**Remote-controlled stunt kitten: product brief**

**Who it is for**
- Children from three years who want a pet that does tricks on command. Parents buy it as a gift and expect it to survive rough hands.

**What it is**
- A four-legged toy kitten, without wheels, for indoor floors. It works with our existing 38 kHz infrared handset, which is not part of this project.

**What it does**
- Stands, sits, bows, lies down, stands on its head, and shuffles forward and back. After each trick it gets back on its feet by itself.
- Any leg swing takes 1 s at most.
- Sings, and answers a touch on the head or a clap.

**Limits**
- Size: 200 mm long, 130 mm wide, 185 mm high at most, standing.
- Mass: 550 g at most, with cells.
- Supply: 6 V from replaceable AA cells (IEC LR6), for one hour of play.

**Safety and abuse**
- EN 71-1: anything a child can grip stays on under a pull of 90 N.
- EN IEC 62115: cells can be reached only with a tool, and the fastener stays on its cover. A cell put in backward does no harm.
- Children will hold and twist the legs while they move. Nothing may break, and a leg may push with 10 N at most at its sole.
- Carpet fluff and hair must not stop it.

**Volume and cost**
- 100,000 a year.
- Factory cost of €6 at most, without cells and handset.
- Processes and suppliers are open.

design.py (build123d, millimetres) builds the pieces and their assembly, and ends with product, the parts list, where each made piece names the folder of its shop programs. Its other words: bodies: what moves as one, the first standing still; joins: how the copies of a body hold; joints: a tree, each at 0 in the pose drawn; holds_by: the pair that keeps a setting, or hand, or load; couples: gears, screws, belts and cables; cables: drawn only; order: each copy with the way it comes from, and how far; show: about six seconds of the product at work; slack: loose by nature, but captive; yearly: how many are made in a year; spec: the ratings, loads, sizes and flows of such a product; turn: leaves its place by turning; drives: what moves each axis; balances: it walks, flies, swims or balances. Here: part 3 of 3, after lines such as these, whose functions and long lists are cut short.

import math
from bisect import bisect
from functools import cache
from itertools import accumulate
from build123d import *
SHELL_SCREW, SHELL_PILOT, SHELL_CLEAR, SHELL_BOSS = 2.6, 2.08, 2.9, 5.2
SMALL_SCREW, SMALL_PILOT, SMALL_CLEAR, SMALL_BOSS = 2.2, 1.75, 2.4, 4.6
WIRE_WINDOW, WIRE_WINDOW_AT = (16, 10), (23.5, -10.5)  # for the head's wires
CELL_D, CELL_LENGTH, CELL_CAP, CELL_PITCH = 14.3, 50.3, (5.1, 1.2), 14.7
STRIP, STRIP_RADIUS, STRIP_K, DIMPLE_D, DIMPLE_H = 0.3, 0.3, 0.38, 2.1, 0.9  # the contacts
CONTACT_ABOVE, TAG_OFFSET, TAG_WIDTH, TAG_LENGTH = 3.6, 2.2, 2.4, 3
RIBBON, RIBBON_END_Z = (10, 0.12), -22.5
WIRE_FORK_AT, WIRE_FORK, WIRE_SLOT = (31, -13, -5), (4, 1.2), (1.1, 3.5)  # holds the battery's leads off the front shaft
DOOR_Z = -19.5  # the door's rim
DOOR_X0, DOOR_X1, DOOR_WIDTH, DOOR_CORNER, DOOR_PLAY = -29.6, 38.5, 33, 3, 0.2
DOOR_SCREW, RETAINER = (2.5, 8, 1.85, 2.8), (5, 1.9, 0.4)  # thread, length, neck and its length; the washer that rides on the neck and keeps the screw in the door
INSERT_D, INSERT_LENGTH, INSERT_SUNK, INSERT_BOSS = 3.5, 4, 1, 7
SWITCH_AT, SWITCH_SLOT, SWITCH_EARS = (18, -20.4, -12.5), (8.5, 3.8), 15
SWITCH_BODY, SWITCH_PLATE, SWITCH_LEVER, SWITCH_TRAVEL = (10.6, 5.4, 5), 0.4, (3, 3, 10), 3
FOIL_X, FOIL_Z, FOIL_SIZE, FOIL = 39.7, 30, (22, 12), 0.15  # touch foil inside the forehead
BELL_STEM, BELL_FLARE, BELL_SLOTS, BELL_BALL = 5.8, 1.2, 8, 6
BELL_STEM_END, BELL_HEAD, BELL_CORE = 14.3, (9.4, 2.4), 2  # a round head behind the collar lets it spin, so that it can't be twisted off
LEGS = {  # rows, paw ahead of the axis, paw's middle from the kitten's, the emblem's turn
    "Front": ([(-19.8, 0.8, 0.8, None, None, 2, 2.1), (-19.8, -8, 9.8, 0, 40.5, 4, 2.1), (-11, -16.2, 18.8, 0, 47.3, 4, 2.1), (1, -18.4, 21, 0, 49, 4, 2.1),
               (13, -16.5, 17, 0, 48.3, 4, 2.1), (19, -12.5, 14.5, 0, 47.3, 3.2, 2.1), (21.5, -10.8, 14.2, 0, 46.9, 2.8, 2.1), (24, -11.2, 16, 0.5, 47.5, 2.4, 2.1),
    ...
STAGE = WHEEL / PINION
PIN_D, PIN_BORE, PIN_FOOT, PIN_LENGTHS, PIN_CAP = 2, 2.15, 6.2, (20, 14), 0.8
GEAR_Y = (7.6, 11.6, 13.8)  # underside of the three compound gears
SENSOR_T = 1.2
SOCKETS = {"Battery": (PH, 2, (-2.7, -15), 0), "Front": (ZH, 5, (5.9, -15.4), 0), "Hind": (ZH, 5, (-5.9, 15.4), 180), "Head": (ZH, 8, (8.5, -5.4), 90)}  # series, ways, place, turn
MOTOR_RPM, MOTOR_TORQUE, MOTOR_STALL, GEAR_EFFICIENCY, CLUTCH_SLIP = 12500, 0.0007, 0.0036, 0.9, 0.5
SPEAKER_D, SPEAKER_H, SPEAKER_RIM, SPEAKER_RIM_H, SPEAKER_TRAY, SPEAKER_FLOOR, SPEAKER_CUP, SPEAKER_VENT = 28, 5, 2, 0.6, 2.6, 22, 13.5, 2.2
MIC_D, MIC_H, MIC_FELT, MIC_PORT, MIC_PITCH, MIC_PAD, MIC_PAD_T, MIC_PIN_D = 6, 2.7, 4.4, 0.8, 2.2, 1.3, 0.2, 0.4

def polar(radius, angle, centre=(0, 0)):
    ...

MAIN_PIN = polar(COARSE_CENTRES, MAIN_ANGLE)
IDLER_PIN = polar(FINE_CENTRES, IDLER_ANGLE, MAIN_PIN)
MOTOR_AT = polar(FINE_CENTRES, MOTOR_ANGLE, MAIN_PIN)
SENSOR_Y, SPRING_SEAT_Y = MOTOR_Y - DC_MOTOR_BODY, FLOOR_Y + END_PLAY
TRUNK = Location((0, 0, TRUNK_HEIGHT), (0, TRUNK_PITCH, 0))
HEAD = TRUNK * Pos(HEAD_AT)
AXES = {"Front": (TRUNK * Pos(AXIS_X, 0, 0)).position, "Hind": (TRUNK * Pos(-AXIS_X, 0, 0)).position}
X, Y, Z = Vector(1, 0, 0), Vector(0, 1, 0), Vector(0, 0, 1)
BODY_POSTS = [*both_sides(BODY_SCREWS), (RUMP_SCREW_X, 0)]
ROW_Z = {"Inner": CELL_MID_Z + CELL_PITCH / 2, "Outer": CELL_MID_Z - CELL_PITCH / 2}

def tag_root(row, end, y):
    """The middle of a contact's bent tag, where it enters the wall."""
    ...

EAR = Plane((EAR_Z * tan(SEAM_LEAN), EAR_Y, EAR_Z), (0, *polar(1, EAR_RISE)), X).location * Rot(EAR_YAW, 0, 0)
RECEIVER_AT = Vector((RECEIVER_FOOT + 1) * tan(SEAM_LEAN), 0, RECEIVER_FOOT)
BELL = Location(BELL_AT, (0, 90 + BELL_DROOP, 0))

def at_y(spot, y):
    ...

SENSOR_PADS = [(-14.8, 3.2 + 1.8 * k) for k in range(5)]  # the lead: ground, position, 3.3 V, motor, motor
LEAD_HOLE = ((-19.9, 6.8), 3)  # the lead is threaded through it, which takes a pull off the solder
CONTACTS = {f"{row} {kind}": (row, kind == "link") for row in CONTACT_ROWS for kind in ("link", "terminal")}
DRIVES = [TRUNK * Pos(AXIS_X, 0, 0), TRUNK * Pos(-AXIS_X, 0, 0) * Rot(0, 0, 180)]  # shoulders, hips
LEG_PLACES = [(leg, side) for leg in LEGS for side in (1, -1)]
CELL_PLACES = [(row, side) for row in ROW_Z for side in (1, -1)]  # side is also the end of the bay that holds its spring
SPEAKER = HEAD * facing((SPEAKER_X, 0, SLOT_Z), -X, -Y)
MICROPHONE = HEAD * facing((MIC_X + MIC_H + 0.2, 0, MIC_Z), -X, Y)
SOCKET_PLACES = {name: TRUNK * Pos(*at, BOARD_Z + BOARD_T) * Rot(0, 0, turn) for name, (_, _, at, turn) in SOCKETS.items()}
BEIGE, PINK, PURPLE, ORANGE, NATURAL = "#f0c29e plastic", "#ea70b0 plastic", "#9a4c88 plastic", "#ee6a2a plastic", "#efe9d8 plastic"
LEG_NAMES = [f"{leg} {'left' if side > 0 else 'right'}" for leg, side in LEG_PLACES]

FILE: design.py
MADE = {  # material, finish
    "Lower body": ("ABS", PINK), "Upper body": ("ABS", PINK), "Battery door": ("ABS", PINK), "Tail": ("silicone", PINK), "Collar": ("ABS", PURPLE),
    "Bell front": ("ABS", ORANGE), "Bell back": ("ABS", ORANGE), "Neck plate": ("ABS", NATURAL), "Face shell": ("ABS", BEIGE), "Rear head shell": ("ABS", BEIGE),
    "Left ear": ("TPE", PINK), "Right ear": ("TPE", PINK), "Left eye": ("ABS", "#1e1e22 plastic"), "Right eye": ("ABS", "#1e1e22 plastic"), "Nose": ("ABS", PINK),
    "Speaker clamp": ("ABS", NATURAL), **{f"{leg} {shell_name}": ("ABS", BEIGE) for leg in LEG_NAMES for shell_name in ("leg", "inner shell")},
    "Sole": ("ABS", BEIGE), "Paw pads": ("TPE", PURPLE), "Emblem plug": ("ABS", PURPLE), "Leg hub": ("acetal (POM)", "white plastic"),
    "Gear case": ("ABS", NATURAL), "Gear lid": ("ABS", NATURAL), "Motor pinion": ("PA6", "white plastic"), "Fast gear": ("acetal (POM)", "white plastic"),
    "Slow gear": ("PA6", "white plastic"), "Output gear": ("acetal (POM)", "white plastic"), "Clutch ring": ("PA6", "black plastic"),
    "Spring seat": ("PA6", "black plastic"), "Clutch spring": ("spring steel", "steel"), "Cell spring": ("spring steel", "nickel"),
    "Cross shaft": ("free-cutting steel 11SMnPb30", "steel"), "Position board": ("FR4", "green"), "Main board": ("FR4", "green"),
    **{kind: ("steel DC01", "nickel") for kind in CONTACTS},
}
MOTOR_NAME, SPEAKER_NAME, SWITCH_NAME = "small brushed DC motor 130, 6 V, 12500 rpm, knurled shaft", "small loudspeaker 28 x 5, 8 ohm, 0.5 W", "slide switch SPDT with mounting ears 15 apart, lever 10, 2 A at 6 V"
MIC_NAME = "electret microphone capsule 6 x 2.7, solder pads, -42 dB"
POT_NAME = "hollow-shaft rotary potentiometer 10k linear for a 6 mm D shaft, endless, 330 degree track, 1 million cycles"
BOUGHT = {
    "Motor": {"bought": MOTOR_NAME, "material": "steel", "finish": "zinc steel", "grams": 16.6},
    "Motor shaft": {"bought": MOTOR_NAME, "material": "steel", "finish": "steel", "grams": 0.27},
    "Angle sensor": {"bought": POT_NAME, "material": "PA66", "finish": "black plastic", "grams": 0.7},
    "Angle sensor rotor": {"bought": POT_NAME, "material": "PA66", "finish": "white plastic", "grams": 0.2},
    "Speaker basket": {"bought": SPEAKER_NAME, "material": "zinc steel", "finish": "zinc steel", "grams": 5.2},
    "Speaker cone": {"bought": SPEAKER_NAME, "material": "paper or polyester film", "finish": "black", "grams": 0.16, "flexible": True},
    "Speaker gasket": {"bought": SPEAKER_NAME, "material": "grey board", "finish": "grey", "grams": 0.08},
    "Speaker terminals": {"bought": SPEAKER_NAME, "material": "epoxy board with solder pads", "finish": "green", "grams": 0.03},
    "Microphone can": {"bought": MIC_NAME, "material": "aluminium", "finish": "aluminium", "grams": 0.16},
    "Microphone cloth": {"bought": MIC_NAME, "material": "polyester cloth", "finish": "black", "grams": 0.001},
    "Microphone board": {"bought": MIC_NAME, "material": "glass epoxy board", "finish": "green", "grams": 0.084},
    "Microphone terminals": {"bought": MIC_NAME, "material": "tinned copper", "finish": "tin", "grams": 0.004},
    **{f"{use} {half}": {"bought": name, "material": "PA66", "finish": "white plastic", "grams": 0.2} for half in ("socket", "plug") for use, name in (
        ("Battery", "JST PH connector, 2 ways, 2 A"), ("Drive", "JST ZH connector, 5 ways, 1 A"), ("Head", "JST ZH connector, 8 ways, 1 A"))},
    "Infrared receiver": {"bought": "infrared receiver 38 kHz, 3.3 V, round dome with three leads", "material": "epoxy", "finish": "black plastic", "grams": 0.2},
    "Touch foil": {"bought": "self-adhesive copper foil 22 x 12", "material": "copper", "finish": "copper", "grams": 0.2, "flexible": True},
    "Switch": {"bought": SWITCH_NAME, "material": "zinc steel", "finish": "zinc steel", "grams": 1},
    "Switch lever": {"bought": SWITCH_NAME, "material": "pom", "finish": "black plastic", "grams": 0.1},
    "Cell": {"bought": "CELL AA", "grams": 23}, "Bell ball": {"bought": f"BALL {BELL_BALL}", "rattles": True},
    "Pull ribbon": {"bought": f"woven polyester ribbon {RIBBON[0]} wide", "material": "polyester cloth", "finish": "red", "grams": 0.1, "flexible": True},
    "Door screw": {"bought": f"captive pan head screw M{DOOR_SCREW[0]}x{DOOR_SCREW[1]}, necked shank, cross recess", "material": "steel", "finish": "zinc steel", "grams": 0.5,
                   "threads": [{"male": True, "d": DOOR_SCREW[0], "pitch": 0.45, "from": [0, 0, -DOOR_SCREW[3]], "to": [0, 0, -DOOR_SCREW[1]]}]},
    "Door screw retainer": {"bought": f"push-on retaining washer for M{DOOR_SCREW[0]}, nylon", "material": "PA66", "finish": "white plastic", "grams": 0.01, "flexible": True},
    "Door insert": {"bought": f"INSERT M{DOOR_SCREW[0]}x{INSERT_LENGTH}"},
    "Main pin": {"bought": f"ISO2338 {PIN_D}x{PIN_LENGTHS[0]}"}, "Idler pin": {"bought": f"ISO2338 {PIN_D}x{PIN_LENGTHS[1]}"},
    **{f"{use} screw": {"bought": f"TAPPING {SHELL_SCREW}x8"} for use in ("Body", "Head", "Neck", "Leg", "Hub", "Drive")},
    **{f"{use} screw": {"bought": f"TAPPING {SMALL_SCREW}x6"} for use in ("Lid", "Position board", "Main board", "Speaker")},
    "Switch screw": {"bought": f"TAPPING {SMALL_SCREW}x5"},
}
PIECES = {name: {"folder": name.lower().replace(" ", "_"), "material": material, "finish": finish} for name, (material, finish) in MADE.items()} | BOUGHT
for name in CONTACTS:
    PIECES[name]["set"] = True

JOINT_NAMES, JOINT_RANGES = ("shoulders", "hips"), ([-46, 98], [-110, 60])
PULL = 90  # N, a child's pull on a small part, EN 71-1
RATIO, EFFICIENCY = STAGE ** 4, GEAR_EFFICIENCY ** 4
CONNECTORS = {half: [f"Battery {half}-1", f"Head {half}-1", f"Drive {half}-1", f"Drive {half}-2"] for half in ("socket", "plug")}
GEAR_TRAIN = [("slow gear", MAIN_PIN), ("second gear", IDLER_PIN), ("first gear", MAIN_PIN), ("motor", MOTOR_AT)]


def point(place, *spot):
    return [round(v, 3) for v in (place * Pos(*spot)).position]


def way_of(place, *along):
    return [round(v, 5) for v in (place * Pos(*along)).position - place.position]


def copies(name, *numbers):
    return [f"{name}-{n}" for n in numbers]


def gears(k):
    """From the output gear to the motor's pinion."""
    return [f"Output gear-{k + 1}", f"Slow gear-{k + 1}", f"Fast gear-{2 * k + 2}", f"Fast gear-{2 * k + 1}", f"Motor pinion-{k + 1}"]


def put(names, place, along, travel, **more):
    return {"put": [names] if isinstance(names, str) else names, "from": way_of(place, *along), "travel": travel, **more}


def drive_steps(k):
    n, drive, pair = k + 1, DRIVES[k], (2 * k + 1, 2 * k + 2)
    gear_side, motor_side = (pair, pair[::-1])[k]
    return [
        {"group": f"motor {n}", "steps": [{"put": [f"Motor-{n}", f"Motor shaft-{n}"]}, put(f"Motor pinion-{n}", drive, Y, 10)]},
        {"group": f"clutch {n}", "steps": [{"put": [f"Clutch ring-{n}"]}, *[put(f"{name}-{n}", drive, -Y, 12) for name in ("Output gear", "Clutch spring", "Spring seat")]]},
        {"group": f"sensor {n}", "steps": [{"put": [f"Position board-{n}"]}, put([f"Angle sensor-{n}", f"Angle sensor rotor-{n}"], drive, -Y, 10)]},
        {"group": f"drive {n}", "steps": [
            {"put": [f"Gear case-{n}"]}, put(f"@motor {n}", drive, -Y, 40), put(f"@sensor {n}", drive, -Y, 10), put(copies("Position board screw", *pair), drive, -Y, 12),
            put([f"Main pin-{n}", f"Idler pin-{n}"], drive, Y, 15), *[put(gear, drive, Y, 22) for gear in gears(k)[3:0:-1]], put(f"@clutch {n}", drive, Y, 25),
            put(f"Gear lid-{n}", drive, Y, 20), put(copies("Lid screw", *pair), drive, Y, 15), put(f"Cross shaft-{n}", drive, Y, 65),
            put(f"Leg hub-{gear_side}", drive, Y, 12), put(f"Leg hub-{motor_side}", drive, -Y, 12)]},
        put(f"@drive {n}", TRUNK, Z, 45), put(copies("Drive screw", *pair), TRUNK, Z, 35),
    ]


def contact_steps(row):
    """The link's spring is on the right, and the left terminal carries the other."""
    n = 2 * list(ROW_Z).index(row) + 1
    return [
        {"group": f"{row} link", "steps": [{"put": [f"{row} link-1"]}, put(f"Cell spring-{n + 1}", TRUNK, X, 6)]},
        {"group": f"{row} minus", "steps": [{"put": [f"{row} terminal-1"]}, put(f"Cell spring-{n}", TRUNK, -X, 6)]},
        *[put(name, TRUNK, -Z, 35) for name in (f"@{row} link", f"@{row} minus", f"{row} terminal-2")],
    ]


def leg_steps(k):
    n, name, outward, floor = k + 1, LEG_NAMES[k], Y * LEG_PLACES[k][1], Location()
    return [
        {"group": f"sole {n}", "steps": [{"put": [f"Sole-{n}"]}, put(f"Paw pads-{n}", floor, Z, 16)]},
        {"group": name, "steps": [{"put": [f"{name} leg-1"]}, put(f"@sole {n}", floor, -outward, 22), put(f"{name} inner shell-1", floor, -outward, 22), put(f"Leg screw-{n}", floor, -outward, 25)]},
        put(f"@{name}", floor, outward, 25), put(f"Hub screw-{n}", floor, outward, 16), put(f"Emblem plug-{n}", floor, outward, 8),
    ]


def wire(d, colour, *spots):
    """Through places in the trunk's frame; an end is a place of its own and the way the wire runs there."""
    return {"d": d, "finish": f"{colour} plastic", "through": [
        ["trunk", point(spot[0], 0, 0, 0), way_of(*spot)] if isinstance(spot[0], Location) else ["trunk", point(TRUNK, *spot)] for spot in spots]}


def plug_way(name, n):
    (pitch, _, _, height, proud), ways, *_ = SOCKETS[name]
    return SOCKET_PLACES[name] * Pos(pitch * (n - (ways - 1) / 2), 0, height + proud)


def battery_wires():
    tag = lambda row, side: TRUNK * Pos(tag_root(row, 1, side * CELL_PITCH / 2) + Vector(STRIP_RADIUS + TAG_LENGTH - 0.8, 0, STRIP / 2))
    low, high = (TRUNK * Pos(WIRE_FORK_AT) * Pos(0, 0, rise - WIRE_SLOT[1]) for rise in (0.6, 1.7))
    common, on = (TRUNK * Pos(SWITCH_AT) * Pos(-n * SWITCH_TRAVEL, 0, SWITCH_BODY[2] + 2.6) for n in (0, 1))
    return [
        wire(1, "yellow", (tag("Inner", 1), Z), (32.5, 6, -9), (tag("Outer", -1), -Z)),
        wire(1, "red", (tag("Inner", -1), Z), (low, -Y), (28, -17.6, -6.5), (22, -18.2, -3), (common, -Z)),
        wire(1, "red", (on, Z), (13, -18.4, 0), (10.5, -19.6, 9), (8.5, -19.6, 18), (3, -16, 25.5), (plug_way("Battery", 0), -Z)),
        wire(1, "black", (tag("Outer", 1), Z), (30.2, 0, -9), (high, -Y), (27, -17.7, -4.5), (16, -17.2, -0.5), (9.3, -19.3, 8), (7.4, -19.3, 17.5), (3.5, -15.5, 24), (plug_way("Battery", 1), -Z)),
    ]


def drive_wires(k):
    (hole_x, hole_z), _ = LEAD_HOLE
    drive, outside = DRIVES[k], SENSOR_Y - SENSOR_T
    return [wire(0.7, colour, (drive * Pos(x, outside, z), -Y), (drive * Pos(at_y(polar(0.8, 250 - 72 * n, (hole_x, hole_z)), SENSOR_Y)), Y),
                 (drive * Pos(-23.6, -17.8 + 0.75 * n, 14), Z), (plug_way(list(LEGS)[k], n), -Z))
            for n, ((x, z), colour) in enumerate(zip(SENSOR_PADS, ("black", "white", "red", "brown", "orange")))]


def head_wires():
    speaker = [((26, -4, 60), (SPEAKER * Pos(side * SPEAKER_CUP * 0.1, -(SPEAKER_FLOOR + SPEAKER_CUP) / 4, -SPEAKER_TRAY - 1.3), Z)) for side in (1, -1)]
    receiver = [((44, -3, 85), (HEAD * Pos(RECEIVER_AT + Vector(0, side * 1.5, -3)), Z)) for side in (1, 0, -1)]
    microphone = [((31, -3, 85), (MICROPHONE * Pos(side * MIC_PITCH / 2, 0, -MIC_PAD_T), Z)) for side in (-1, 1)]
    ends = [*speaker, *receiver, *microphone, ((55, -5, 80), (HEAD * Pos(FOIL_X, 0, FOIL_Z), X))]
    return [wire(0.7, colour, (plug_way("Head", n), Z), *[(x, WIRE_WINDOW_AT[1] + 0.8 * (n - 3.5), z) for x, z in ((11.5, 28), (19.5, 31.5), (24, 38), (25.5, 48))], *end)
            for n, (end, colour) in enumerate(zip(ends, ("blue", "grey", "red", "yellow", "black", "white", "black", "green")))]


product = {
    "name": "Remote-controlled stunt kitten",
    "yearly": 100000,
    "pieces": PIECES,
    # Each output gear is listed with its legs, though its clutch lets it slip on the shaft above CLUTCH_SLIP
    "bodies": {
        "trunk": ["Lower body-1"],
        **{f"{leg.lower()} legs": [
            *[f"{name} {part}-1" for name in LEG_NAMES[2 * k:2 * k + 2] for part in ("leg", "inner shell")],
            *[f"{name}-{2 * k + n}" for name in ("Sole", "Paw pads", "Emblem plug", "Leg hub", "Leg screw", "Hub screw") for n in (1, 2)],
            *[f"{name}-{k + 1}" for name in ("Cross shaft", "Output gear", "Clutch ring", "Clutch spring", "Spring seat", "Angle sensor rotor")]] for k, leg in enumerate(LEGS)},
        **{f"{JOINT_NAMES[k]} {name}": [gear, f"Motor shaft-{k + 1}"] if name == "motor" else [gear] for k in (0, 1) for (name, _), gear in zip(GEAR_TRAIN, gears(k)[1:])},
        "switch lever": ["Switch lever-1"], "bell": ["Bell back-1", "Bell front-1", "Bell ball-1"],
    },
    "joins": [
        ["Bell front-1", "Bell back-1", "weld"], ["Collar-1", "Upper body-1", "glue"],
        ["Left eye-1", "Face shell-1", "glue"], ["Right eye-1", "Face shell-1", "glue"],
        ["Nose-1", "Face shell-1", "glue"], ["Touch foil-1", "Face shell-1", "glue"], ["Microphone can-1", "Rear head shell-1", "glue"], ["Infrared receiver-1", "Rear head shell-1", "glue"],
        *[[f"Emblem plug-{k + 1}", f"{name} leg-1", "glue"] for k, name in enumerate(LEG_NAMES)],
        *[[f"Leg hub-{k + 1}", f"Cross shaft-{k // 2 + 1}", "press"] for k in range(4)],
        *[join for n in (1, 2) for join in (
            [f"Motor pinion-{n}", f"Motor shaft-{n}", "press"], [f"Spring seat-{n}", f"Clutch ring-{n}", "weld"], [f"Angle sensor-{n}", f"Position board-{n}", "solder"], [f"Motor-{n}", f"Position board-{n}", "solder"])],
        ["Door insert-1", "Lower body-1", "press"], ["Pull ribbon-1", "Lower body-1", "glue"],
        *[[f"Cell spring-{n}", f"{row} {'terminal' if side > 0 else 'link'}-1", "solder"] for n, (row, side) in enumerate(CELL_PLACES, 1)],
        *[[socket, "Main board-1", "solder"] for socket in CONNECTORS["socket"]],
    ],
    "joints": [
        *[{"name": JOINT_NAMES[k], "type": "hinge", "on": "trunk", "moves": f"{leg.lower()} legs", "at": list(AXES[leg]), "axis": [0, -1, 0], "range": JOINT_RANGES[k]} for k, leg in enumerate(LEGS)],
        *[{"name": f"{JOINT_NAMES[k]} {name}", "type": "hinge", "on": "trunk", "moves": f"{JOINT_NAMES[k]} {name}", "at": point(DRIVES[k], at_y(spot, GEAR_Y[1])), "axis": [0, -1, 0]}
          for k in (0, 1) for name, spot in GEAR_TRAIN],
        {"name": "switch", "type": "slide", "on": "trunk", "moves": "switch lever", "at": point(TRUNK, *SWITCH_AT), "axis": way_of(TRUNK, X), "range": [0, SWITCH_TRAVEL],
         "holds_by": ["Switch-1", "Switch lever-1"]},
        {"name": "bell", "type": "hinge", "on": "trunk", "moves": "bell", "at": point(TRUNK * BELL, 0, 0, -BELL_STEM_END), "axis": way_of(TRUNK * BELL, Z), "slack": True},
    ],
    "couples": [{"follows": f"{JOINT_NAMES[k]} {name}", "drive": f"{JOINT_NAMES[k]} {GEAR_TRAIN[n - 1][0]}" if n else JOINT_NAMES[k], "ratio": -STAGE, "between": [gears(k)[n + 1], gears(k)[n]]}
                for k in (0, 1) for n, (name, _) in enumerate(GEAR_TRAIN)],
    # The angle sensor sits on the legs' side of the clutch and reads 330 degrees. The controller ends each range by it, stops on a pose by shorting the motor,
    # and switches off a drive that has not moved for half a second.
    "drives": [{"joint": JOINT_NAMES[k], "by": [f"Motor-{k + 1}", f"Motor shaft-{k + 1}"], "rated": round(MOTOR_TORQUE * RATIO * EFFICIENCY, 2),
                "peak": min(CLUTCH_SLIP, MOTOR_STALL * RATIO * EFFICIENCY), "speed": round(0.8 * 6 * MOTOR_RPM / RATIO)} for k in (0, 1)],
    # Supply: four AA cells give 6 V, 2 A at most, through the belly switch (which cuts everything) and the battery plug to a 1.5 A resettable fuse and a polarity MOSFET on the main board.
    #   6 V feeds the TB6612 (two bridges with brake, dead time and thermal cut-out; a stalled motor draws 0.75 A) and the speaker's transistor.
    #   Behind a diode and 100 uF, which bridge 15 ms of contact bounce, an MCP1703 gives 3.3 V, 0.25 A, to controller, sound memory and sensors.
    # Each drive, five wires: two from its bridge through a 0.3 A resettable fuse to the motor; 3.3 V and ground to the angle sensor, and its wiper back to an analogue input.
    # Head, eight wires: two to the speaker; 3.3 V, signal and ground of the infrared receiver; two from the microphone to its amplifier; one from the foil to the touch input.
    # No wire crosses a joint. Battery and drive leads are cut to length and dressed before the top goes on.
    # The head's lead is a ribbon, 60 longer than drawn; the slack slides back through the deck's window into the hollow head
    "cables": [*battery_wires(), *drive_wires(0), *drive_wires(1), *head_wires()],
    # One step takes all four plugs, though the head's hangs on its wires and goes in last, just before the top closes
    "order": [
        {"put": ["Lower body-1"]},
        put("Door insert-1", TRUNK, -Z, 15), *contact_steps("Inner"), *contact_steps("Outer"), put("Pull ribbon-1", TRUNK, -Z, 40),
        put(["Switch-1", "Switch lever-1"], TRUNK, Z, 25), put(copies("Switch screw", 1, 2), TRUNK, Z, 25),
        {"group": "board", "steps": [{"put": ["Main board-1"]}, put(CONNECTORS["socket"], TRUNK, Z, 8)]},
        put("@board", TRUNK, Z, 10), put(copies("Main board screw", 1, 2), TRUNK, Z, 12), *drive_steps(0), *drive_steps(1), put(CONNECTORS["plug"], TRUNK, Z, 20),
        {"group": "face", "steps": [
            {"put": ["Face shell-1"]}, put(["Left eye-1", "Right eye-1"], HEAD, X, 25), put(["Nose-1", "Touch foil-1"], HEAD, -X, 60)]},
        {"group": "head", "steps": [
            {"put": ["Rear head shell-1"]}, put(["Speaker basket-1", "Speaker cone-1", "Speaker gasket-1", "Speaker terminals-1"], HEAD, X, 50), put("Speaker clamp-1", HEAD, X, 50),
            put(copies("Speaker screw", 1, 2), HEAD, X, 50), put([f"Microphone {part}-1" for part in ("can", "cloth", "board", "terminals")], HEAD, X, 45), put(["Infrared receiver-1", "Left ear-1", "Right ear-1", "Neck plate-1"], HEAD, X, 40),
            put("@face", HEAD, X, 45), put(copies("Head screw", 1, 2, 3, 4), HEAD, -X, 50)]},
        {"group": "bell", "steps": [{"put": ["Bell back-1"]}, put("Bell ball-1", TRUNK * BELL, Z, 15), put("Bell front-1", TRUNK * BELL, Z, 15)]},
        {"group": "collar", "steps": [{"put": ["Collar-1"]}, put("@bell", TRUNK * BELL, X, 25)]},
        {"group": "top", "steps": [
            {"put": ["Upper body-1"]}, put("Tail-1", TRUNK, Z, 25),
            put("@collar", TRUNK, Z, 30), put("@head", TRUNK, Z, 30), put(copies("Neck screw", 1, 2), TRUNK, -Z, 45)]},
        put("@top", TRUNK, Z, 40), put(copies("Body screw", *range(1, len(BODY_POSTS) + 1)), TRUNK, -Z, 40),
        *[step for k in range(4) for step in leg_steps(k)],
        put(copies("Cell", 1, 2), TRUNK, -Z, 40), put(copies("Cell", 3, 4), TRUNK, -Z, 25), put("Door screw retainer-1", TRUNK, -Z, 10),
        {"put": ["Battery door-1"], "turn": {"at": point(TRUNK, DOOR_X0, 0, DOOR_Z - 6.7), "axis": [0, 1, 0], "angle": 15}, "path": [way_of(TRUNK, 0.25, 0, -0.15), way_of(TRUNK, 0, 0, -15)]},
        put("Door screw-1", TRUNK, -Z, 18),
    ],
    "show": [
        {"move": {"shoulders": shoulders, "hips": hips}, "seconds": seconds} for shoulders, hips, seconds in (
            (0, 45, 0.6),  # sits, its centre of mass 13 ahead of its heels; the controller takes the hips further only with the front paws 40 or more ahead
            (50, 45, 0.5), (50, 58, 0.3), (95, 34, 0.5),  # reaches forward, crouches and bows
            (75, -72, 0.6), (0, 0, 0.5),  # lies down and gets up
            (-45, 14, 0.6), (-30, 0, 0.3), (88, -106, 1),  # tips on to its face, and rises to the headstand
            (97, -106, 0.3), (97, 34, 0.9), (0, 0, 0.6))  # drops back and stands
    ],
    "balances": True,
    "spec": {
        "size": [180, 110, 167], "volts": 6, "run_hours": 1,
        "grams": 450,
        "loads": [{"on": name, "newtons": PULL, "way": way_of(place, Z)} for name, place in (("Tail-1", TRUNK), ("Bell front-1", TRUNK * BELL), ("Left ear-1", HEAD * EAR * Rot(0, 90, 0)))],
    },
}
